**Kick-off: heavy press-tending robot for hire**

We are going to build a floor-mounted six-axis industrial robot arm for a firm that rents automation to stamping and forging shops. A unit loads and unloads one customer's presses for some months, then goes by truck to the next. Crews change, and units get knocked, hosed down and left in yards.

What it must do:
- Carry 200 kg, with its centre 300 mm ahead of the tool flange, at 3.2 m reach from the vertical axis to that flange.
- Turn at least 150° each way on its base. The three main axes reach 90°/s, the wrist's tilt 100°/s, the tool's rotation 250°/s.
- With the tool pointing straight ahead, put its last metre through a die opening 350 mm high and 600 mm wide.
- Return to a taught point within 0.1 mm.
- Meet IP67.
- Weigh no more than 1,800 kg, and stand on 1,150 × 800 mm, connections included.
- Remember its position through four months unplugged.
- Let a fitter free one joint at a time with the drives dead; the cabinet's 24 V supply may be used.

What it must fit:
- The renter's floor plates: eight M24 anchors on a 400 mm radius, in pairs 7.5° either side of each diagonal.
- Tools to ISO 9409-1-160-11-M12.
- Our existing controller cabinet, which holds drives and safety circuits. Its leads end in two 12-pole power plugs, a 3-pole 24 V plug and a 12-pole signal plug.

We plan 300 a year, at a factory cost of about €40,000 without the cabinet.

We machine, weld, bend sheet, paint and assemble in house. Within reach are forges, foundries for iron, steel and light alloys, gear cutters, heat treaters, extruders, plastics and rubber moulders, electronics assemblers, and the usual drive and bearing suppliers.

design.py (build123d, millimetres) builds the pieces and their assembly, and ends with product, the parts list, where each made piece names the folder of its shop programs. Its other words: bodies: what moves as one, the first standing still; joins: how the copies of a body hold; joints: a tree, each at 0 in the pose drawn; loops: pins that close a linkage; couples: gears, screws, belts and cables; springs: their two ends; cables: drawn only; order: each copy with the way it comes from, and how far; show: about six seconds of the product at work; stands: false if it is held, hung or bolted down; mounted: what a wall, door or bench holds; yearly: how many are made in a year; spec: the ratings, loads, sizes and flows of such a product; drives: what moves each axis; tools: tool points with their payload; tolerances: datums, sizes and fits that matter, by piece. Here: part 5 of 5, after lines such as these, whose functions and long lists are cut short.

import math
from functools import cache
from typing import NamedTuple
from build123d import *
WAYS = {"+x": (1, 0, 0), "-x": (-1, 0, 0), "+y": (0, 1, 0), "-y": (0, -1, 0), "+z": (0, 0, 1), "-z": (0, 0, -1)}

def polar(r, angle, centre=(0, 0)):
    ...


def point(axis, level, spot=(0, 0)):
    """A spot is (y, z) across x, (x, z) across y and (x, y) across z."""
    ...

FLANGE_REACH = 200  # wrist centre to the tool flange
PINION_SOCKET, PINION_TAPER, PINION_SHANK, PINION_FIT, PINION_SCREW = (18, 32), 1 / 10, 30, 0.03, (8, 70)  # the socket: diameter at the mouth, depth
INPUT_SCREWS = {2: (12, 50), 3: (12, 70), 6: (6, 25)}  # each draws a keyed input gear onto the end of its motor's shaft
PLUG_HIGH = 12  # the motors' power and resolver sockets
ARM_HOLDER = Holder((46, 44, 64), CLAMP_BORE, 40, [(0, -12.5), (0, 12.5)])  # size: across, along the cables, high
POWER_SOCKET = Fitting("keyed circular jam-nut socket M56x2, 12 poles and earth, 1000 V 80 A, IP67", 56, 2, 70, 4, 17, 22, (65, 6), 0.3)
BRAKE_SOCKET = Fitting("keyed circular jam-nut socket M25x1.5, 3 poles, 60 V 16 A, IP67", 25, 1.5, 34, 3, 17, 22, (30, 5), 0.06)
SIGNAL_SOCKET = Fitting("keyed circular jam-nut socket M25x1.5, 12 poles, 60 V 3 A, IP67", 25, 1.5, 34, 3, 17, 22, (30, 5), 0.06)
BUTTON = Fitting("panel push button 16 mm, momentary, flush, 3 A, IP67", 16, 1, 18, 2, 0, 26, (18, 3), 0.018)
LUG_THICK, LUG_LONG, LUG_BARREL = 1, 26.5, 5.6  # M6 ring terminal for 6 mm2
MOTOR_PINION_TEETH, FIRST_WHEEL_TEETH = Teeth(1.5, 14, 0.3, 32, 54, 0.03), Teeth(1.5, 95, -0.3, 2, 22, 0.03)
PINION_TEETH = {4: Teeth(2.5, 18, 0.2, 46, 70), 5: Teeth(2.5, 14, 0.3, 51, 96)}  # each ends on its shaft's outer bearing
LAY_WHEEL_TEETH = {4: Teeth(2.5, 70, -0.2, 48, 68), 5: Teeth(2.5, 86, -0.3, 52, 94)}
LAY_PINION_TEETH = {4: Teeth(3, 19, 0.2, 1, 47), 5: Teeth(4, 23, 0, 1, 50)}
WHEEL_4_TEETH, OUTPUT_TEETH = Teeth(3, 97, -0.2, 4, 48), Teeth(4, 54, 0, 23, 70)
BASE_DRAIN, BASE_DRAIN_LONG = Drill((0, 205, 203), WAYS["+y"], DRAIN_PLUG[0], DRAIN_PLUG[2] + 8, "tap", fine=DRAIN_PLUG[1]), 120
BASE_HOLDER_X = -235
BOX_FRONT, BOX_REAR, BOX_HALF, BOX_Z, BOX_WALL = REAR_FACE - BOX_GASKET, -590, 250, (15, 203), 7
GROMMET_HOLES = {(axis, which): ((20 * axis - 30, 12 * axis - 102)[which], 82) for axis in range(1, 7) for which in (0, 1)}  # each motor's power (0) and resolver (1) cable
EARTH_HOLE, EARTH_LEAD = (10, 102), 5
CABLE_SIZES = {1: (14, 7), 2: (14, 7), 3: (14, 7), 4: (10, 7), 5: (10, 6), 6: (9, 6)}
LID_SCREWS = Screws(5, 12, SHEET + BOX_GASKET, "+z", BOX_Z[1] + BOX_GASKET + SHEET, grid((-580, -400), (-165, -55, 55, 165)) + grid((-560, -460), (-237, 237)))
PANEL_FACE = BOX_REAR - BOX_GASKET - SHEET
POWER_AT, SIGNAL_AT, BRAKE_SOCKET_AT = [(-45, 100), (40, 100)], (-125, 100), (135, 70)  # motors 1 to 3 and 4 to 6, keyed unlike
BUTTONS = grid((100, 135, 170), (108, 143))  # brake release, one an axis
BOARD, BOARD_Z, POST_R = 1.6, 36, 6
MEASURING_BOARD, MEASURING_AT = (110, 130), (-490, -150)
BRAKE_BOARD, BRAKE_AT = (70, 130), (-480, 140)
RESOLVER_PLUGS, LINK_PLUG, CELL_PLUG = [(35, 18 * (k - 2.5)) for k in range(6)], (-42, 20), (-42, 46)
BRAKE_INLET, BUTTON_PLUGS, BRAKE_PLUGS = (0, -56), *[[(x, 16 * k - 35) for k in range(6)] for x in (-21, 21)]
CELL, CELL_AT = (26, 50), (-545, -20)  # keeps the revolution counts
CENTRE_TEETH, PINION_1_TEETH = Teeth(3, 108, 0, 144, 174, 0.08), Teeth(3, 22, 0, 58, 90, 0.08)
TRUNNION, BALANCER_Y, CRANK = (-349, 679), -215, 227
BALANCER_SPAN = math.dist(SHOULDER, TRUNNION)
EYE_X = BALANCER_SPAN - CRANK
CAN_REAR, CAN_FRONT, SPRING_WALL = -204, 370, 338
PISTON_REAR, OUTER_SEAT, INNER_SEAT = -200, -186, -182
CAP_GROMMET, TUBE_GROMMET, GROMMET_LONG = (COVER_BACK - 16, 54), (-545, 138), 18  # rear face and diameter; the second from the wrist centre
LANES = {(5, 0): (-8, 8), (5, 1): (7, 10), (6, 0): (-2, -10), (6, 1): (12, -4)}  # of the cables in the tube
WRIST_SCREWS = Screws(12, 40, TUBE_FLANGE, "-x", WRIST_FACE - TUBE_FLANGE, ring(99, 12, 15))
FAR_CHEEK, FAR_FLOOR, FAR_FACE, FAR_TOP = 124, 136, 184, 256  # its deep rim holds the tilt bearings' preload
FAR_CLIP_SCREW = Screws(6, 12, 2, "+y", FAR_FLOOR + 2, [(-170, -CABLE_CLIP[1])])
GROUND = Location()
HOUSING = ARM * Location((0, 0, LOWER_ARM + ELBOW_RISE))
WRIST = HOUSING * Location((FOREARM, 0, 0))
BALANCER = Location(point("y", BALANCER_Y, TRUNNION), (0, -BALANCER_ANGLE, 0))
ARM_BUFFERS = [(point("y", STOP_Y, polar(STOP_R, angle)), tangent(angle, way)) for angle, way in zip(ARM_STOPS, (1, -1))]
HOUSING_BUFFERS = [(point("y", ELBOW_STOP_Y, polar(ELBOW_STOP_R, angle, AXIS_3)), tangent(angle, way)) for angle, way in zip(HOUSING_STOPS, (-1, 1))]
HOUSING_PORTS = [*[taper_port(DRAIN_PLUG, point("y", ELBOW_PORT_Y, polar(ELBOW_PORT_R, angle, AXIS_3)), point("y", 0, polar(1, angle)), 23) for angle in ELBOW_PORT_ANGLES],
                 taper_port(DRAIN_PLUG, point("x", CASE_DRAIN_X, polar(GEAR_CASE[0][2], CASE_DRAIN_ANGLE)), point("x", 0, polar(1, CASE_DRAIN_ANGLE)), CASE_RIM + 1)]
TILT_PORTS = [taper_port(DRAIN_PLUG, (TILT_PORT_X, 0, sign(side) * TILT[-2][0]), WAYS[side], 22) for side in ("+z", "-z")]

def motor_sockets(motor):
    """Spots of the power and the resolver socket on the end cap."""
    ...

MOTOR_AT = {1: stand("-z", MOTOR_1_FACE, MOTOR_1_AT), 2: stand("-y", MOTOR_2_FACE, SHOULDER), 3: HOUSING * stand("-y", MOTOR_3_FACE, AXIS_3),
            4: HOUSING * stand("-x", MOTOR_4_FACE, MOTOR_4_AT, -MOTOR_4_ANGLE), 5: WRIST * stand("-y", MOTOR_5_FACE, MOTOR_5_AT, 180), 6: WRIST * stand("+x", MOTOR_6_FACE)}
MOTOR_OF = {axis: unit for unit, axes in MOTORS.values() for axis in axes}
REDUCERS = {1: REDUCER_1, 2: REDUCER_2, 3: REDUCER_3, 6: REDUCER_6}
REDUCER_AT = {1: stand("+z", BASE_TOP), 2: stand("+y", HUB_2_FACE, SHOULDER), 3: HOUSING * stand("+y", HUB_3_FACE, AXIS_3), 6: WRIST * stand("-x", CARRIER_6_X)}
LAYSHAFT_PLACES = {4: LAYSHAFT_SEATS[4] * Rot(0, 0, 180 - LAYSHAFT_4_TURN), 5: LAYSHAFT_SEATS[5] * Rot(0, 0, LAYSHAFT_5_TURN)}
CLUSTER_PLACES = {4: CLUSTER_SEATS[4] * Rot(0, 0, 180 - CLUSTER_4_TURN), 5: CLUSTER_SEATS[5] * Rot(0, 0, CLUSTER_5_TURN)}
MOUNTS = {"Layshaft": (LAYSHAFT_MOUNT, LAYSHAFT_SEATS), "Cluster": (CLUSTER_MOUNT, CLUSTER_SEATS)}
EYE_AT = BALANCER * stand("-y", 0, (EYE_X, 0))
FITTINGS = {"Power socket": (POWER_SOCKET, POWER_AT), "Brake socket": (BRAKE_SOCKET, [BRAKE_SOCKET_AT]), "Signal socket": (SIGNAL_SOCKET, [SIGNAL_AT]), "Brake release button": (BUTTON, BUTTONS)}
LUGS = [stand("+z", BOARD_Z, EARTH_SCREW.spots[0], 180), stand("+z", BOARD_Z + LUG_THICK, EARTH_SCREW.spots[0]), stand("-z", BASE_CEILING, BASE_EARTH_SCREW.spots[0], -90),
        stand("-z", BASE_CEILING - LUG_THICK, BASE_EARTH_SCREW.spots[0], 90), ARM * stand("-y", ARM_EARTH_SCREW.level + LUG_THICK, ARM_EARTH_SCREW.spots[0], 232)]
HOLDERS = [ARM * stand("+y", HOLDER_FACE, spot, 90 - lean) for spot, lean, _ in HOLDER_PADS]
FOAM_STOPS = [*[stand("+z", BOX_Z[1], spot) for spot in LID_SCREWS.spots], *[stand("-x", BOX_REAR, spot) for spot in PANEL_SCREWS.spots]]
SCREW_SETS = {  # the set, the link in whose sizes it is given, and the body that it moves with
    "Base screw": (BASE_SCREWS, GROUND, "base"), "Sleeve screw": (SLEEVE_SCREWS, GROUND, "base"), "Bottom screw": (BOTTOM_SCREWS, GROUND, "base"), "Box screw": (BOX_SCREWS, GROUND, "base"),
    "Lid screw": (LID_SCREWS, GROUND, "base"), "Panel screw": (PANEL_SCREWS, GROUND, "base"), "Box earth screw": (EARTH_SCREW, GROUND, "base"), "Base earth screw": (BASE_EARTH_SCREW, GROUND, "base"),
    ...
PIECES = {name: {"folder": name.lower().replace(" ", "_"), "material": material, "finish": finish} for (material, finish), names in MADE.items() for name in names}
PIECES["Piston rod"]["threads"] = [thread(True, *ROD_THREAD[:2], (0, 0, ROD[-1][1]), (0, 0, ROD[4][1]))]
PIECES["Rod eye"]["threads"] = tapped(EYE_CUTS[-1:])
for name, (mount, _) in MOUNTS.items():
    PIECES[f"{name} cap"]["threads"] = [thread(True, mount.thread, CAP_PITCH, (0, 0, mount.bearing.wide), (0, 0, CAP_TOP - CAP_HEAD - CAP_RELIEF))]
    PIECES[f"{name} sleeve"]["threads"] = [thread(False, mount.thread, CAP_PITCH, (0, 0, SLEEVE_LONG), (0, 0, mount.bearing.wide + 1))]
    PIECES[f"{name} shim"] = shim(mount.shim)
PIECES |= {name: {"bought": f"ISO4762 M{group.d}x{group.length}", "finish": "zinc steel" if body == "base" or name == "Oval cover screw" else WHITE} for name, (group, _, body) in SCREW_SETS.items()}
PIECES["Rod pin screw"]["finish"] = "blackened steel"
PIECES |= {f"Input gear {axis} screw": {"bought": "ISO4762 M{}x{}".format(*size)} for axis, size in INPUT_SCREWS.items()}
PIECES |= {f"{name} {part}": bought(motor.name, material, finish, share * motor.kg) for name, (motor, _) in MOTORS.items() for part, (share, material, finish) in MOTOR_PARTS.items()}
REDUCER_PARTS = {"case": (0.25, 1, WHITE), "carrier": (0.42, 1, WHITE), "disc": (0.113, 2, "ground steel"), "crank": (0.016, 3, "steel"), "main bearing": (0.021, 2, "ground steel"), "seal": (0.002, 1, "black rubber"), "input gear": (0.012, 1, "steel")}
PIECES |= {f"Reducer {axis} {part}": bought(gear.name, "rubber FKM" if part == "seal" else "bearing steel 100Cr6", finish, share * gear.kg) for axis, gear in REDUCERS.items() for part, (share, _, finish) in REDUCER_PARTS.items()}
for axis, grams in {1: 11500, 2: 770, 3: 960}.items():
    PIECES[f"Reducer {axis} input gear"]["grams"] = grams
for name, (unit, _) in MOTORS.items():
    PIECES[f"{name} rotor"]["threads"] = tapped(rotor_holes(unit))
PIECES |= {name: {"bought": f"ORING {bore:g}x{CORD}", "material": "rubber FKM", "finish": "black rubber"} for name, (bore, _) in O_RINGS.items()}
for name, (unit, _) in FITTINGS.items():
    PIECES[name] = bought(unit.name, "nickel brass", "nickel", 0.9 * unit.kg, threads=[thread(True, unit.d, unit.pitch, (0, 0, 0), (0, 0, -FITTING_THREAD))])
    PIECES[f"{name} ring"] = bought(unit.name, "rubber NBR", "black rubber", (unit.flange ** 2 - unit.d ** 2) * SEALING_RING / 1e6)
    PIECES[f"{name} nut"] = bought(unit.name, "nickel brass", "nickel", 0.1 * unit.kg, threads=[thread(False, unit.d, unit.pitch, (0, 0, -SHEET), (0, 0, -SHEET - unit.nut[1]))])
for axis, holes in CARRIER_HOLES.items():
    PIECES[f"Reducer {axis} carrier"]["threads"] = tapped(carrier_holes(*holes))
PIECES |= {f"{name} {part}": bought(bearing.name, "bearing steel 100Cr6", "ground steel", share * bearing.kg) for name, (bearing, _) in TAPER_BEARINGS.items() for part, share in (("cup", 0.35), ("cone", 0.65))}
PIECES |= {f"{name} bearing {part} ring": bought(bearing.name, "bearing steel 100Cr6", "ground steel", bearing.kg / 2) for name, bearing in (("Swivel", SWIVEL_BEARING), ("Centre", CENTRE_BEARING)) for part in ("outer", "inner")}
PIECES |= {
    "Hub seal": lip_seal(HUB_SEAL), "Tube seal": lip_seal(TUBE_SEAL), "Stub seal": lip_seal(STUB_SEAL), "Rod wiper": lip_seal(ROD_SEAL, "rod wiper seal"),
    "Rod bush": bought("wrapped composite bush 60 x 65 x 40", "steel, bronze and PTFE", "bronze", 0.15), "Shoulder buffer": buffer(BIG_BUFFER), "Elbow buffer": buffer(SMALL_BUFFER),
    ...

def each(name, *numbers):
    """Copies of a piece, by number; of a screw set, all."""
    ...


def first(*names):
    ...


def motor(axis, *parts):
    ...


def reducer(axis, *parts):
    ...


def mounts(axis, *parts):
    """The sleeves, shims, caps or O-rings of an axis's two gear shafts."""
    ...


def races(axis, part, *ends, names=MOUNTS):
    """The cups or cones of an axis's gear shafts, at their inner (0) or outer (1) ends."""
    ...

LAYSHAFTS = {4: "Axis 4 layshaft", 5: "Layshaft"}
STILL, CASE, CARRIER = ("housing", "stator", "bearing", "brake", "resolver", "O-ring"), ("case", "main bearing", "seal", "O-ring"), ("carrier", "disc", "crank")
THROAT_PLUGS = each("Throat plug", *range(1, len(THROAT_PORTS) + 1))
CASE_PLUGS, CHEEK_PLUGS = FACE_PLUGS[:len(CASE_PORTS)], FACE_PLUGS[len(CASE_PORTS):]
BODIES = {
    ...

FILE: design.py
    "housing": first("Arm housing", "Gear cover", "Black cap", "Cap grommet", "Cable clip", "Tube seal", "Tube front bearing cup", "Tube rear bearing cup") + ["Hub seal-2", "Oil plug-4", "Harness clamp-2"]
    + CASE_PLUGS + each("Drain plug", 2, 3, 4) + each("Elbow buffer", 1, 2) + first("Dowel", "Diamond pin") + mounts(4, "sleeve", "shim", "cap", "O-ring") + races(4, "cup", 0, 1) + reducer(3, *CASE) + motor(3, *STILL) + motor(4, *STILL),
    "wrist": first("Tube shaft", "Tube extension", "Tube seam", "Axis 4 key", "Axis 4 wheel", "Lock nut", "Tube front bearing cone", "Tube rear bearing cone", "Tube shim", "Wrist housing", "Oval cover", "Cable cover", "Cable cover gasket",
                   "Tilt cap", "Cable stub", "Stub O-ring", "Tube grommet", "Tilt bearing cup") + ["Hub seal-3", "Tilt bearing cone-2", "Cable clip-4", "Dowel-2"] + each("Oil plug", 5, 6) + each("Diamond pin", 2, 7)
    + THROAT_PLUGS + CHEEK_PLUGS + mounts(5, "sleeve", "shim", "cap", "O-ring") + races(5, "cup", 0, 1) + motor(5, *STILL),

    "tilt": first("Tilting body", "Axis 5 output gear", "Tilt shim", "Motor hood", "Hood gasket", "Stub seal", "Tilt bearing cone") + ["Tilt bearing cup-2", "Diamond pin-8"] + each("Drain plug", 5, 6) + reducer(6, *CASE) + motor(6, *STILL),
    "flange": ["Tool flange-1", "Diamond pin-6"] + reducer(6, *CARRIER),
    "centre gear": reducer(1, "input gear") + first("Centre bearing inner ring"),
    **{f"cluster {axis}": [f"Axis {axis} pinion shaft-1", f"First wheel-{axis - 3}", f"First wheel key-{axis - 3}"] + races(axis, "cone", 0, 1, names=["Cluster"]) for axis in LAYSHAFTS},
    **{f"layshaft {axis}": first(name, f"{name} key", f"{name} wheel") + races(axis, "cone", 0, 1, names=["Layshaft"]) for axis, name in LAYSHAFTS.items()},
    "rotor 1": motor(1, "rotor") + first("Axis 1 pinion"), **{f"rotor {axis}": motor(axis, "rotor") + reducer(axis, "input gear") + first(f"Input gear {axis} screw") for axis in INPUT_SCREWS},
    **{f"rotor {axis}": motor(axis, "rotor") + [f"Motor pinion{part}-{axis - 3}" for part in ("", " screw")] for axis in (4, 5)}}
for name, (_, _, body) in SCREW_SETS.items():
    BODIES[body] += each(name)

PRESSED = {  # wheels are shrunk on over their keys; pins and caps go in with retaining compound
    "Frame-1": ["Bracket dowel-1", "Bracket dowel-2", "Stop pin-1", "Hub seal-1", "Trunnion cap-2", "Swivel bearing outer ring-3"], "Balancer bracket-1": ["Trunnion cap-1", "Swivel bearing outer ring-2"] + each("Bracket dowel", 1, 2),
    "Reducer 1 input gear-1": ["Centre bearing inner ring-1"], "Rod guide-1": ["Rod bush-1", "Rod bush-2", "Rod wiper-1"],
    "Rod eye-1": ["Swivel bearing outer ring-1"], "Lower arm-1": ["Rod pin bush-1"] + each("Diamond pin", 4, 5), "Base-1": ["Diamond pin-3"], "Tool flange-1": ["Diamond pin-6"],
    "Arm housing-1": first("Tube seal", "Tube front bearing cup", "Tube rear bearing cup", "Dowel", "Diamond pin") + races(4, "cup", 0), "Gear cover-1": ["Hub seal-2"] + mounts(4, "sleeve"),
    "Tube shaft-1": first("Tube front bearing cone", "Tube rear bearing cone", "Axis 4 wheel"), "Wrist housing-1": ["Hub seal-3", "Dowel-2"] + each("Diamond pin", 2, 7) + races(5, "cup", 0),
    "Oval cover-1": first("Tilt cap", "Tilt bearing cup") + mounts(5, "sleeve"),
    "Cable stub-1": ["Tilt bearing cone-2"], "Tilting body-1": ["Tilt bearing cup-2", "Stub seal-1", "Diamond pin-8"], "Axis 5 output gear-1": ["Tilt bearing cone-1"],
    **{shaft: [copy for copy in others if " key" not in copy] for shaft, *others in (BODIES[f"{name} {axis}"] for name in ("cluster", "layshaft") for axis in LAYSHAFTS)},
    **{seat: [cup] for axis in LAYSHAFTS for seat, cup in zip(mounts(axis, "sleeve"), races(axis, "cup", 1))}, **{motor(axis, "rotor")[0]: each("Motor pinion", axis - 3) for axis in LAYSHAFTS},
    "Connection box-1": ["Cable grommet-1"], "Black cap-1": ["Cap grommet-1"], "Tube extension-1": ["Tube grommet-1"], "Main motor rotor-1": ["Axis 1 pinion-1"]}
JOINS = [[a, b, "press"] for a, others in PRESSED.items() for b in others]
JOINS += [["Tube shaft-1", "Tube extension-1", "weld"], ["Tube shaft-1", "Tube seam-1", "weld"], ["Battery-1", "Battery clip-1", "clamp"]]
# Both gear covers, the balancer's lid, cap and guide, the black cap, the wrist's flange, the output gear and the tool flange lie metal to metal, on anaerobic flange sealant


def hinge(name, on, moves, place, way, travel=None):
    return {"name": name, "type": "hinge", "on": on, "moves": moves, "at": list(place.position), "axis": list(WAYS[way]), **({"range": travel} if travel else {})}


def gears(follows, drive, driven, driver, between):
    return {"follows": follows, "drive": drive, "ratio": -driver.count / driven.count, "between": between}


def balancer_length(lean):
    return math.sqrt(BALANCER_SPAN ** 2 + CRANK ** 2 - 2 * BALANCER_SPAN * CRANK * math.cos(math.radians(lean)))


RANGES = {1: [-170, 170], 2: [-65, 85], 3: [-180, 70], 4: [-300, 300], 5: [-130, 130], 6: [-360, 360]}
SPEEDS = {1: 110, 2: 100, 3: 110, 4: 170, 5: 120, 6: 285}
# Rated: the lesser of motor x ratio x 0.85 and the gearing's rating at the axis's full speed. Peak: what the controller allows at start and stop, within what the gearing bears.
# At 85 degrees the balancer takes 9,800 of the 16,000 N m that weight and payload ask of axis 2; in no pose does it leave the drive more than 8,100. Axis 3 holds 6,800 at most.
TORQUES = {1: (4900, 12250), 2: (9000, 17500), 3: (7500, 15000), 4: (1400, 3300), 5: (1500, 3700), 6: (440, 1300)}
ROD_WAY = list((BALANCER * Pos(1, 0, 0)).position - BALANCER.position)
JOINTS = [
    hinge("axis 1", "base", "frame", REDUCER_AT[1], "+z", RANGES[1]), hinge("axis 2", "frame", "lower arm", REDUCER_AT[2], "+y", RANGES[2]), hinge("axis 3", "lower arm", "housing", REDUCER_AT[3], "+y", RANGES[3]),
    hinge("axis 4", "housing", "wrist", HOUSING, "+x", RANGES[4]), hinge("axis 5", "wrist", "tilt", WRIST, "+y", RANGES[5]), hinge("axis 6", "tilt", "flange", REDUCER_AT[6], "+x", RANGES[6]),
    hinge("balancer swing", "frame", "balancer", BALANCER, "+y", [-20, 20]),
    {"name": "balancer rod", "type": "slide", "on": "balancer", "moves": "rod", "at": list((BALANCER * Pos(CAN_FRONT - 24, 0, 0)).position), "axis": ROD_WAY, "range": [0, math.ceil(balancer_length(RANGES[2][1]) - EYE_X)]},
    hinge("centre gear", "frame", "centre gear", REDUCER_AT[1] * Pos(0, 0, CENTRE_TEETH.start), "+z"),
    *[hinge(f"{name.lower()} {axis}", on, f"{name.lower()} {axis}", seats[axis], way) for axis, on, way in ((4, "housing", "+x"), (5, "wrist", "+y")) for name, (_, seats) in MOUNTS.items()],
    *[hinge(f"rotor {axis}", on, f"rotor {axis}", MOTOR_AT[axis], way) for axis, on, way in ((1, "frame", "+z"), (2, "frame", "+y"), (3, "housing", "+y"), (4, "housing", "+x"), (5, "wrist", "+y"), (6, "tilt", "+x"))]]
COUPLES = [
    *[{"follows": "centre gear" if axis == 1 else f"rotor {axis}", "drive": f"axis {axis}", "ratio": gear.ratio, "between": first(f"Reducer {axis} input gear", f"Reducer {axis} crank"), "unit": True} for axis, gear in REDUCERS.items()],
    gears("rotor 1", "centre gear", PINION_1_TEETH, CENTRE_TEETH, first("Axis 1 pinion", "Reducer 1 input gear")),
    *[couple for axis, output, name in ((4, WHEEL_4_TEETH, "Axis 4 wheel"), (5, OUTPUT_TEETH, "Axis 5 output gear")) for couple in (
        gears(f"layshaft {axis}", f"axis {axis}", LAY_PINION_TEETH[axis], output, first(LAYSHAFTS[axis], name)),
        gears(f"cluster {axis}", f"layshaft {axis}", PINION_TEETH[axis], LAY_WHEEL_TEETH[axis], first(f"Axis {axis} pinion shaft", f"{LAYSHAFTS[axis]} wheel")),
        gears(f"rotor {axis}", f"cluster {axis}", MOTOR_PINION_TEETH, FIRST_WHEEL_TEETH, each("Motor pinion", axis - 3) + each("First wheel", axis - 3)))]]


# ---------------------------------------------------------------- order of assembly


def put(what, side=None, travel=0, link=GROUND):
    what = [what] if isinstance(what, str) else what
    return {"put": what, **({"from": list((link * Pos(*WAYS[side])).position - link.position), "travel": travel} if side else {})}


def drive(*names):
    return [put(each(name), SCREW_SETS[name][0].side, SCREW_SETS[name][0].length + 5, SCREW_SETS[name][1]) for name in names]


def group(name, *steps):
    return {"group": name, "steps": list(steps)}


def motor_group(axis, side, *more):
    """A motor with its O-ring and pinion, which go on from the shaft's side."""
    return group(f"motor {axis}", put(motor(axis)), put(motor(axis, "O-ring"), side, MOTOR_OF[axis].reach + 5), *more)


def taper_pinion(axis, side):
    return [put(each("Motor pinion", axis - 3), side, 40), put(each("Motor pinion screw", axis - 3), side, PINION_SCREW[1] + 5)]


def input_gear(axis, side):
    return [put(reducer(axis, "input gear"), side, MOTOR_OF[axis].reach), put(f"Input gear {axis} screw-1", side, INPUT_SCREWS[axis][1] + 5)]


def reducer_group(axis, side, *more):
    """A reducer with its O-ring; its input gear comes later, with its motor or its bearing."""
    parts = [part for part in REDUCER_PARTS if part != "input gear"]
    return group(f"reducer {axis}", put(reducer(axis, *parts)), put(reducer(axis, "O-ring"), side, REDUCERS[axis].length), *more)


def gear_shafts(axis, out, back, *output_wheel):
    """Cluster and layshaft are built on the bench, with their wheels shrunk on, and slide into mesh in turn. Out is the side of the cover.
    Where an output wheel overhangs the layshaft's inner cone, that cone lies in its cup first, and the shaft is cooled to enter it."""
    name, k = LAYSHAFTS[axis], axis - 3
    cones = {(shaft, end): races(axis, "cone", end, names=[shaft]) for shaft in MOUNTS for end in (0, 1)}
    early, on_bench = ([put(cones["Layshaft", 0], out, 70), *output_wheel], []) if output_wheel else ([], [put(cones["Layshaft", 0], back, 25)])
    return [*early, group(f"cluster {axis}", put(f"Axis {axis} pinion shaft-1"), put(f"First wheel key-{k}", "+x", 10, CLUSTER_PLACES[axis]), put(f"First wheel-{k}", back, 45), put(cones["Cluster", 0], back, 25)),
            put(f"@cluster {axis}", out, 130),
            group(f"layshaft {axis}", put(f"{name}-1"), put(f"{name} key-1", "+x", 10, LAYSHAFT_PLACES[axis]), put(f"{name} wheel-1", out, 70), put(cones["Layshaft", 1], out, 25), *on_bench),
            put(f"@layshaft {axis}", out, 140), put(cones["Cluster", 1], out, 25)]


def shaft_caps(axis, out):
    """Each shim is laid on its sleeve's end, and the cap follows with its O-ring."""
    return [put(mounts(axis, "shim"), out, 15), *[step for cap, seal in zip(mounts(axis, "cap"), mounts(axis, "O-ring")) for step in (group(cap.lower(), put(cap), put(seal, out, 10)), put("@" + cap.lower(), out, 25))]]


def screw_in(name, ports, start=1):
    return [{"put": [f"{name}-{k}"], "from": list(port.out), "travel": 20} for k, port in enumerate(ports, start)]


def panel_fitting(name):
    numbers = range(1, len(FITTINGS[name][1]) + 1)
    return [put(each(f"{name} ring", *numbers), "-x", 5), put(each(name, *numbers), "-x", 35), put(each(f"{name} nut", *numbers), "+x", 35)]


STOPS = each("Gasket spacer", *range(1, len(FOAM_STOPS) + 1))
LID_STOPS, PANEL_STOPS = STOPS[:len(LID_SCREWS.spots)], STOPS[len(LID_SCREWS.spots):]
ORDER = [
    put("Base-1"), *screw_in("Drain plug", [BASE_DRAIN]), put("Earth terminal-3", "-z", 10), put("Earth terminal-4", "-z", 10), *drive("Base earth screw"), put("Diamond pin-3", "+z", 20),
    group("turntable", put("Frame-1"), put("Hub seal-1", "-z", 160), put(["Swivel bearing outer ring-3", "Swivel bearing inner ring-3"], "-y", 30),
          reducer_group(1, "+z", put("Carrier O-ring-1", "-z", 10), group("centre gear", put(reducer(1, "input gear")), put(first("Centre bearing outer ring", "Centre bearing inner ring"), "+z", 25)), put("@centre gear", "+z", 40)),
          put("@reducer 1", "-z", 140), *drive("Reducer 1 screw"), put("Stop pin-1", "-z", 90), put("Oil plug-1", "+z", 20), put(each("Oil plug", 2, 3), "+y", 20),
          put(each("Cable clip", 2, 3), "-x", 20), *drive("Rib clip screw")),
    put("@turntable", "+z", 80), *drive("Base screw"), group("sleeve", put("Cable sleeve-1"), put("Sleeve O-ring-1", "+z", 250)), put("@sleeve", "-z", 440), *drive("Sleeve screw"),
    motor_group(1, "-z", put("Axis 1 pinion-1", "-z", 80)), put("@motor 1", "+z", 110), *drive("Motor 1 screw"),
    reducer_group(2, "+y"), put("@reducer 2", "-y", 300), *drive("Reducer 2 screw"), motor_group(2, "-y", *input_gear(2, "-y")), put("@motor 2", "+y", 140), *drive("Motor 2 screw"),
    group("lower arm", put("Lower arm-1"), *[{"put": [f"Shoulder buffer-{k}"], "from": list(out), "travel": 20} for k, (_, out) in enumerate(ARM_BUFFERS, 1)],
          put(each("Diamond pin", 4, 5), "+y", 20), put("Earth terminal-5", "-y", 10), *drive("Arm earth screw"),
          {"put": ["Arm holder-1"], "path": [[0, 44, 0], [-60, 0, 0], [0, 0, -190], [0, -200, 0]]}, {"put": ["Arm holder-2"], "path": [[0, 44, 0], [-55, 0, 0], [0, 0, 220], [0, -200, 0]]}, *drive("Arm holder screw")),
    put("@lower arm", "-y", 400), *drive("Shoulder screw"),
    group("balancer", put("Balancer housing-1"),
          group("guide", put("Rod guide-1"), put("Rod bush-1", "+x", 80, BALANCER), put("Rod bush-2", "-x", 50, BALANCER), put("Rod wiper-1", "+x", 40, BALANCER)), put("@guide", "+x", 200, BALANCER), *drive("Guide screw"),
          put("Outer spring-1", "-x", 560, BALANCER), put("Inner spring-1", "-x", 560, BALANCER),
          group("piston", put("Piston rod-1"), put("Piston-1", "-x", 20, BALANCER), *drive("Piston screw")), put("@piston", "-x", 630, BALANCER),
          group("eye", put("Rod eye-1"), put(first("Swivel bearing outer ring", "Swivel bearing inner ring"), "-y", 50)), put("@eye", "+x", 50, BALANCER),
          put("Rod lock screw-1", "+z", 20, BALANCER), put("Rod lock screw-2", "-z", 20, BALANCER),
          put("Balancer lid-1", "-x", 20, BALANCER), *drive("Balancer lid screw")),
    {**put("@balancer", "-y", 500), "turn": {"at": list(BALANCER.position), "axis": [0, -1, 0], "angle": 22}},
    group("bracket", put("Balancer bracket-1"), put(["Swivel bearing outer ring-2", "Swivel bearing inner ring-2"], "+y", 30)),
    put("@bracket", "-y", 130), *[{"put": [copy], "path": [[0, 0, -125], [0, -200, 0]]} for copy in each("Bracket dowel", 1, 2) + each("Bracket screw")],
    put("Trunnion cap-1", "-y", 20), put("Trunnion cap-2", "+y", 20), {"put": ["Rod pin bush-1"], "path": [[0, 50, 0], [0, 0, -120], [0, -350, 0]]}, put("Rod pin-1", "-y", 130), *drive("Rod pin screw"),
    put("Balancer cap-1", "-x", 20, BALANCER), *drive("Balancer cap screw"),
    group("stay", put("Harness stay-1"), put("Harness clamp-1", "+y", 20), *drive("Stay clamp screw")), put("@stay", "-y", 80), *drive("Stay screw"),
    group("upper arm", put("Arm housing-1"), put("Tube front bearing cup-1", "+x", 80), put("Tube front bearing cone-1", "+x", 80), put("Tube seal-1", "+x", 30),
          put(["Tube rear bearing cup-1"] + races(4, "cup", 0), "-x", 80), put(first("Dowel", "Diamond pin") + CASE_PLUGS, "-x", 20),
          group("tube", put("Tube shaft-1"), put("Tube extension-1", "+x", 60), {"put": ["Tube seam-1"], "in_place": "poured"}, put("Tube grommet-1", "+x", 60)), put("@tube", "+x", 600),
          put("Tube shim-1", "-x", 140), put("Tube rear bearing cone-1", "-x", 140), put("Axis 4 key-1", "+y", 12),
          motor_group(4, "-x", *taper_pinion(4, "-x")), put("@motor 4", "+x", 70), *drive("Motor 4 screw"), *gear_shafts(4, "-x", "+x", put("Axis 4 wheel-1", "-x", 110), put("Lock nut-1", "-x", 60)),
          group("gear cover", put("Gear cover-1"), put(["Hub seal-2"] + mounts(4, "sleeve"), "+x", 90), put(races(4, "cup", 1), "+x", 80), put("Oil plug-4", "-x", 20)),
          put("@gear cover", "-x", 90), *drive("Gear cover screw"), *shaft_caps(4, "-x"),
          put("Black cap-1", "-x", 20), *drive("Black cap screw"), put("Cap grommet-1", "-x", 30), *screw_in("Drain plug", HOUSING_PORTS, 2),
          reducer_group(3, "+y"), put("@reducer 3", "-y", 260), *drive("Reducer 3 screw"), motor_group(3, "-y", *input_gear(3, "-y")), put("@motor 3", "+y", 180), *drive("Motor 3 screw"),
          *[{"put": [f"Elbow buffer-{k}"], "from": list(out), "travel": 15} for k, (_, out) in enumerate(HOUSING_BUFFERS, 1)],
          put("Harness clamp-2", "-y", 20), *drive("Housing clamp screw"), put("Cable clip-1", "-z", 20), *drive("Loop clip screw")),
    put("@upper arm", "+y", 80), *drive("Elbow screw"),
    group("wrist", put("Wrist housing-1"), put(["Hub seal-3", "Dowel-2", "Diamond pin-2"] + races(5, "cup", 0), "-y", 70), put("Diamond pin-7", "-x", 20),
          put("Cable clip-4", "+y", 60), *drive("Wrist clip screw"), put(THROAT_PLUGS, "+x", 15), put(CHEEK_PLUGS, "-y", 20),
          group("tilt", put("Tilting body-1"), put("Tilt bearing cup-2", "+y", 50), put("Tilt bearing cone-2", "+y", 50), put("Stub seal-1", "+y", 20), *screw_in("Drain plug", TILT_PORTS, 5),
                reducer_group(6, "-x"), put("@reducer 6", "+x", 70), *drive("Reducer 6 screw"), motor_group(6, "+x", *input_gear(6, "+x")), put("@motor 6", "-x", 200), *drive("Motor 6 screw"),
                put("Hood gasket-1", "-x", 50), put("Motor hood-1", "-x", 50), *drive("Hood screw"), group("flange", put("Tool flange-1"), put("Diamond pin-6", "-x", 20)), put("@flange", "+x", 20), *drive("Tool flange screw")),
          put("@tilt", "+x", 330), group("stub", put("Cable stub-1"), put("Stub O-ring-1", "-y", 60)), put("@stub", "+y", 90), *drive("Stub screw"),
          put("Diamond pin-8", "-y", 90), put("Axis 5 output gear-1", "-y", 80), *drive("Output gear screw"),
          motor_group(5, "-y", *taper_pinion(5, "-y")), put("@motor 5", "+y", 380), *drive("Motor 5 screw"),
          *gear_shafts(5, "-y", "+y"), put("Tilt shim-1", "-y", 30), put("Tilt bearing cone-1", "-y", 30),
          group("oval cover", put("Oval cover-1"), put(["Tilt bearing cup-1"] + mounts(5, "sleeve"), "+y", 100), put(races(5, "cup", 1), "+y", 90), put(["Tilt cap-1"] + each("Oil plug", 5, 6), "-y", 25)),
          put("@oval cover", "-y", 90), *drive("Oval cover screw"), *shaft_caps(5, "-y"), put("Cable cover gasket-1", "+y", 20), put("Cable cover-1", "+y", 20), *drive("Cable cover screw")),
    put("@wrist", "+x", 30), *[{"put": [copy], "path": [[-WRIST_SCREWS.length - 5, 0, 0], [0, 2 * y, 2 * z]]} for copy, (y, z) in zip(each("Wrist screw"), WRIST_SCREWS.spots)],
    group("bottom", put("Bottom plate-1"), put("Base holder-1", "+z", 20), *drive("Base holder screw")), put("@bottom", "-z", 110), *drive("Bottom screw"), put("Box gasket-1", "-x", 20),
    group("box", put("Connection box-1"), put("Cable grommet-1", "+x", 20), put(first("Measuring board", "Brake board"), "+z", 180), *drive("Board screw"),
          group("battery", put("Battery clip-1"), put("Battery-1", "+y", 40)), put("@battery", "+z", 180), *drive("Battery screw"), put("Earth terminal-1", "+z", 180), put("Earth terminal-2", "+z", 180), *drive("Box earth screw")),
    put("@box", "-x", 40), *drive("Box screw"), put("Panel gasket-1", "-x", 70), put(PANEL_STOPS, "-x", 70),
    group("panel", put("Connector panel-1"), *[step for name in FITTINGS for step in panel_fitting(name)]),
    put("@panel", "-x", 90), *drive("Panel screw"), put("Lid gasket-1", "+z", 10), put(LID_STOPS, "+z", 10), put("Box lid-1", "+z", 10), *drive("Lid screw")]


# ---------------------------------------------------------------- harness


def way(body, *spots, link=GROUND):
    return [(body, (link * Pos(*spot)).position) for spot in spots]


def strand(path, u, v):
    """One cable of a bundle: it keeps its place (u, v) in the bundle's section all along the path."""
    spots, side, laid = [spot for _, spot in path], Vector(0, 1, 0), []
    for k, (body, spot) in enumerate(path):
        along = (spots[min(k + 1, len(spots) - 1)] - spot).normalized() if k == 0 else (spot - spots[k - 1]).normalized() + ((spots[k + 1] - spot).normalized() if k + 1 < len(spots) else Vector())
        side = (side - along.normalized() * side.dot(along.normalized())).normalized()
        laid.append((body, spot + side * u + along.normalized().cross(side) * v))
    return laid


def socket_leg(axis, which, body, *spots):
    """The last stretch to a motor's power (0) or resolver (1) socket; spots are given from that socket."""
    unit = MOTOR_OF[axis]
    return way(body, *spots, (0, 0, 0), link=MOTOR_AT[axis] * Pos(*motor_sockets(unit)[which], unit.z(1) - PLUG_HIGH))


def cable(d, path, finish="black rubber"):
    spots = [spot for _, spot in path]
    ways = [(b - a).normalized() for a, b in zip(spots, spots[1:])]
    return {"d": d, "finish": finish, "through": [[body, [round(c, 1) for c in spot], [round(c, 3) for c in (a + b).normalized()]] for (body, spot), a, b in zip(path, ways[:1] + ways, ways + ways[-1:])]}


def through_holder(k):
    return way("lower arm", *[(0, y, ARM_HOLDER.centre) for y in (30, -30)], link=HOLDERS[k])


RISER = way("base", (BASE_HOLDER_X - 25, 0, 68), (BASE_HOLDER_X + 25, 0, 68), (-90, 0, 68), (-26, 0, 94), (0, 0, 158), (0, 0, 215)) + way("frame", (0, 0, 430))
TRUNK = (way("frame", (20, 0, 488), (72, -8, 512), (122, -52, 498), (128, -120, 478), (102, -190, 470), (80, -255, 475), (90, -300, 493), (112, -320, 521), (128, -321, 540), (147, -321, 563), (167, -327, 586))
         + way("lower arm", (225, -386, 640), (285, -378, 697), (341, -350, 762), (401, -318, 852), (433, -322, 925)) + through_holder(0)
         + way("lower arm", (470, -330, 1170), (330, -315, 1390), (450, -335, 1620)) + through_holder(1) + way("lower arm", (410, -318, 1872), (420, -352, 1985))
         + way("housing", (460, -386, 2084), (522, -362, 2142), (580, -292, 2172), (610, -212, 2182), (612, -163, 2170), (612, -151, 2134), (612, -151, 2104), (612, -149, 2078), (606, -128, 2036), (588, -72, 2010), (570, 0, 2004)))
LOOP = way("housing", (545, 75, 2022), (502, 125, 2085), (430, 138, 2126), (305, 138, 2126), (248, 122, 2088), (228, 92, 2032), (200, 72, 2005), (176, 70, 2002), (160, 70, 2002), (102, 62, 2009), (42, 45, 2045), (-12, 22, 2114), (-6, 5, 2178))
WRIST_BEND = way("wrist", (-505, 1, 0), (-474, 19, 0), (-448, 62, 0), (-441, 116, 0), (-440, 170, 0), link=WRIST)
STRANDS = {  # the place in the bundle of each motor's power and resolver cable
    1: ((22, 12), (19, 23)), 2: ((24, -4), (20, -15)), 3: ((-8, -7), (12, -2)), 4: ((5, -10), (12, 6)), 5: ((-9, 6), (5, 10)), 6: ((2, 1.5), (-1, 13))}
BOND_PLACE = (-16, 0)
POLES = ((-1, "red rubber"), (1, "black rubber"))
LOOP_PLACES = {5: ((0, 6), (7, 2)), 6: ((-3, -5), (5, -5))}


def behind_socket(axis, x, r=14, turn=0):
    """A place on the way of a motor's power cable, from its pins in one of the power sockets."""
    return point("x", PANEL_FACE + POWER_SOCKET.back + x, polar(r, 120 * axis + turn, POWER_AT[axis > 3]))


def on_board(centre, plug, high=8):
    return centre[0] + plug[0], centre[1] + plug[1], BOARD_Z + BOARD + high


def motor_cable(axis, which):
    d, place, hole, out = CABLE_SIZES[axis][which], STRANDS[axis][which], GROMMET_HOLES[axis, which], 16 * which
    clip = (-3.5, 7)[which]
    if which:
        pin = on_board(MEASURING_AT, RESOLVER_PLUGS[axis - 1])
        path = way("base", pin, (pin[0] - 6, pin[1] + 6, 80), (pin[0] - 30, (pin[1] + hole[0]) / 2, 108), (-468, hole[0] - 10, 94))
    else:
        path = way("base", behind_socket(axis, 0), behind_socket(axis, 30))
    path += way("base", *[point("x", BOX_FRONT + x, hole) for x in (-30, -BOX_WALL, 0, 25)]) + strand(RISER + TRUNK * (axis > 2), *place)
    if axis == 1:
        return cable(d, path + way("frame", (-8, 18 + clip, 495), (36, 18 + clip, 570), *[(61, 20 + clip, z) for z in (620, 642, 658, 680)], (30 - out, 66, 815 - out)) + socket_leg(1, which, "frame", *[((108, 34, -44), (58, 14, -48), (20, 3, -28)), ((46, 14, -36), (12, 2, -26))][which]))
    if axis == 2:
        return cable(d, path + way("frame", (10, 30, 500), (36, 40, 580), *[(x, y, 628 - clip) for x, y in ((57, 60), (61, 76), (61, 92), (60, 115), (64, 215))], (160, 475, 680 - out)) + socket_leg(2, which, "frame", (-70, -30 - out, -75), (-16, -5, -52)))
    if axis == 3:
        return cable(d, path + way("housing", (556, 110, 2000 + out), (530, 385, 2003 + out)) + socket_leg(3, which, "housing", (110 - 3 * out, 0, -85 + out), (22 - out / 2, 0, -58 + out)))
    if axis == 4:
        return cable(d, path + way("housing", (584, 110, 2036 + out), (620 - out, 215, 2105)) + socket_leg(4, which, "housing", (0, 30, -110 + out), (0, 2, -45)))
    lane = LANES[axis, which]
    path += strand(LOOP, *LOOP_PLACES[axis][which]) + way("housing", *[point("x", CAP_GROMMET[0] + x, lane) for x in (-18, 0, GROMMET_LONG, 45)], link=HOUSING)
    path += way("wrist", *[point("x", TUBE_GROMMET[0] + x, lane) for x in (-550, -30, 0, GROMMET_LONG)], link=WRIST) + strand(WRIST_BEND, 0.7 * lane[0], 0.7 * lane[1])
    if axis == 5:
        return cable(d, path + socket_leg(5, which, "wrist", *[((82, 0, -34), (48, 0, -48), (13, 0, -34)), ((49, -8, -21), (28, -5, -29), (8, -1, -21))][which]))
    z = (12, -12)[which]
    path += way("wrist", (-420, 218, 2 * z), (-365, 236, 3 * z), (-290, 210, 2 * z), (-232, 162, z / 2), *[(FAR_CLIP_SCREW.spots[0][0] + x, FAR_FLOOR + 13, z / 2.6) for x in (-12, 12)],
                (-55, 176, z), (-8, 161, z), (8, 128, z), link=WRIST) + way("tilt", (6, 92, z), (-8, 68, z), (-40, 59, z), (-100, 59, z), link=WRIST)
    return cable(d, path + socket_leg(6, which, "tilt", *[((64, 9, -27), (37, 5, -38), (10, 1, -27)), ((38, -10, -16), (22, -6, -23), (6, -1, -16))][which]))


def box_lead(d, start, board, plug, high, finish):
    """A lead from the back of the panel to a plug on a board."""
    end = on_board(board, plug)
    return cable(d, way("base", start, (start[0] + 16, start[1], start[2]), ((start[0] + 16 + end[0]) / 2, (start[1] + end[1]) / 2, high), on_board(board, plug, 30), end), finish)

def cell_lead(s, finish):
    """From one end of the battery to its plug."""
    (x, y), plug = CELL_AT, (CELL_PLUG[0], CELL_PLUG[1] + s)
    return cable(1.8, way("base", (x, y + s * CELL[1] / 2, BOARD_Z + 15), (x, y + s * (CELL[1] / 2 + 14), BOARD_Z + 26), (x, y + s * 20 - 25, 80), on_board(MEASURING_AT, plug, 26), on_board(MEASURING_AT, plug)), finish)


def brake_lead(axis):
    """A power cable's brake pair leaves its sheath behind the socket, and runs to the brake board."""
    x, y, _ = end = on_board(BRAKE_AT, BRAKE_PLUGS[axis - 1])
    return cable(3, way("base", behind_socket(axis, 30), behind_socket(axis, 42, 26), (-515, 60, 125 + 4 * axis), (x - 15, y - 15, 105 + 4 * axis), (x, y, 70), end), "grey rubber")


def earth_leads():
    """From the earth pin of the power socket for motors 4 to 6 to the box's post, from there to the base, and on with the harness to the lower arm."""
    into, onward, base, rising, arm = [[tuple((lug * Pos(LUG_LONG + x, 0, LUG_BARREL / 2)).position) for x in (15, 0)] for lug in LUGS]
    through = [point("x", BOX_FRONT + x, EARTH_HOLE) for x in (-30, -BOX_WALL, 0, 25)]
    paths = ([behind_socket(4, 0, 0), behind_socket(4, 16, 0), (-548, 30, 80), (-545, 32, 54), *into], [*onward[::-1], (-432, 20, 70), *through, (-260, 60, 124), (-165, 72, 140), (-120, 64, 168), *base])
    bond = way("base", *rising[::-1], (-92, -54, 156), (-40, -32, 138), (-6, -18, 165)) + strand(RISER + TRUNK, *BOND_PLACE)[len(RISER) - 2:len(RISER) + 13] + way("lower arm", (310, -260, 728), (322, -186, 744), *arm)
    return [cable(EARTH_LEAD, path, "#7fb52a plastic") for path in (*[way("base", *path) for path in paths], bond)]


# Supply rails, all from the controller's cabinet, which is left out and holds their fuses:
#   650 V DC bus, six inverters -> two power sockets (1000 V 80 A; 12 poles and earth each) -> motors 1 to 3 (4 x 4 mm2, 28 A rated, 70 A peak), 4 and 5 (4 x 1.5 mm2, 11 A, 30 A peak), 6 (4 x 1 mm2, 6 A, 18 A peak).
#   24 V 6 A brake rail, switched by the controller's brake contactor -> brake socket -> brake board -> a pair in each power cable -> six brakes (1 A each), each clamped at 37 V so that it closes in 40 ms.
#   24 V service rail -> brake socket -> brake board -> six release buttons, each of which frees one brake.
#   24 V 0.3 A logic rail and RS-422 link -> signal socket -> measuring board -> six resolver cables (excitation from a driver of its own, 13 mA peak; sine, cosine, thermistor).
#   3.6 V battery -> fuse and diode -> the measuring board's processor and exciter, which go on reading the resolvers in bursts, and counting turns, while the mains is off (2 mA on average).
#   Protective earth, 6 mm2 -> post in the box -> base -> lower arm; each motor's earth core earths the link that carries it. Lid and panel are bonded by their screws, whose seats are bare.
#   The emergency stop is on the cabinet and the pendant: the inverters stop and hold the axes, the brake contactor opens, and once the brakes have closed both motor contactors open.
CABLES = [motor_cable(axis, which) for axis in MOTOR_AT for which in (0, 1)] + [
    box_lead(6, point("x", PANEL_FACE + SIGNAL_SOCKET.back, SIGNAL_AT), MEASURING_AT, LINK_PLUG, 96, "grey rubber"),
    box_lead(6, point("x", PANEL_FACE + BRAKE_SOCKET.back, BRAKE_SOCKET_AT), BRAKE_AT, BRAKE_INLET, 84, "grey rubber"),
    *[box_lead(1.8, (PANEL_FACE + BUTTON.back, y + 3 * s, z), BRAKE_AT, (u, v + s), z - 4, finish) for (y, z), (u, v) in zip(BUTTONS, BUTTON_PLUGS) for s, finish in POLES],
    *[brake_lead(axis) for axis in MOTOR_AT], *[cell_lead(*pole) for pole in POLES], *earth_leads()]

PICK = {"axis 1": -75, "axis 2": 48, "axis 3": -12, "axis 4": 0, "axis 5": 54, "axis 6": -75}
PLACE = {"axis 1": 95, "axis 2": 52, "axis 3": -20, "axis 4": 0, "axis 5": 58, "axis 6": 95}
product = {
    "name": "Six-axis press-tending robot, 200 kg, 3.2 m", "yearly": 300, "pieces": PIECES, "bodies": BODIES, "joins": JOINS, "joints": JOINTS, "couples": COUPLES,
    "loops": [{"between": ["rod", "lower arm"], "at": list(EYE_AT.position), "axis": [0, 1, 0]}],
    "springs": [{"copy": copy, "from": ["balancer", list((BALANCER * Pos(SPRING_WALL, 0, 0)).position)], "to": ["rod", list((BALANCER * Pos(seat, 0, 0)).position)]} for copy, seat in (("Outer spring-1", OUTER_SEAT), ("Inner spring-1", INNER_SEAT))],
    "drives": [{"joint": f"axis {axis}", "by": motor(axis, "stator", "rotor"), "rated": rated, "peak": peak, "speed": SPEEDS[axis], "brake": True} for axis, (rated, peak) in TORQUES.items()],
    "tools": [{"on": "Tool flange-1", "at": list((WRIST * Pos(FLANGE_REACH + 300, 0, 0)).position), "payload_kg": 200}],
    "tolerances": {"together": [["Frame", "Balancer bracket"]]},
    "cables": CABLES, "order": ORDER, "stands": False, "mounted": ["Base-1"],
    "show": [{"move": PICK, "seconds": 1.5}, {"move": {"axis 1": -20, "axis 2": -15, "axis 3": 22, "axis 4": 0, "axis 5": 83, "axis 6": -20}, "seconds": 1.1},
             {"move": {"axis 1": 40, "axis 2": -8, "axis 3": -15, "axis 4": 170, "axis 5": -60, "axis 6": 120}, "seconds": 1.2}, {"move": PLACE, "seconds": 1.3}, {"move": dict.fromkeys(PICK, 0), "seconds": 1.2}],
    "spec": {"grams": 1460000, "ip": 67, "mates": [["Tool flange-1", "PCD 160"]]}}
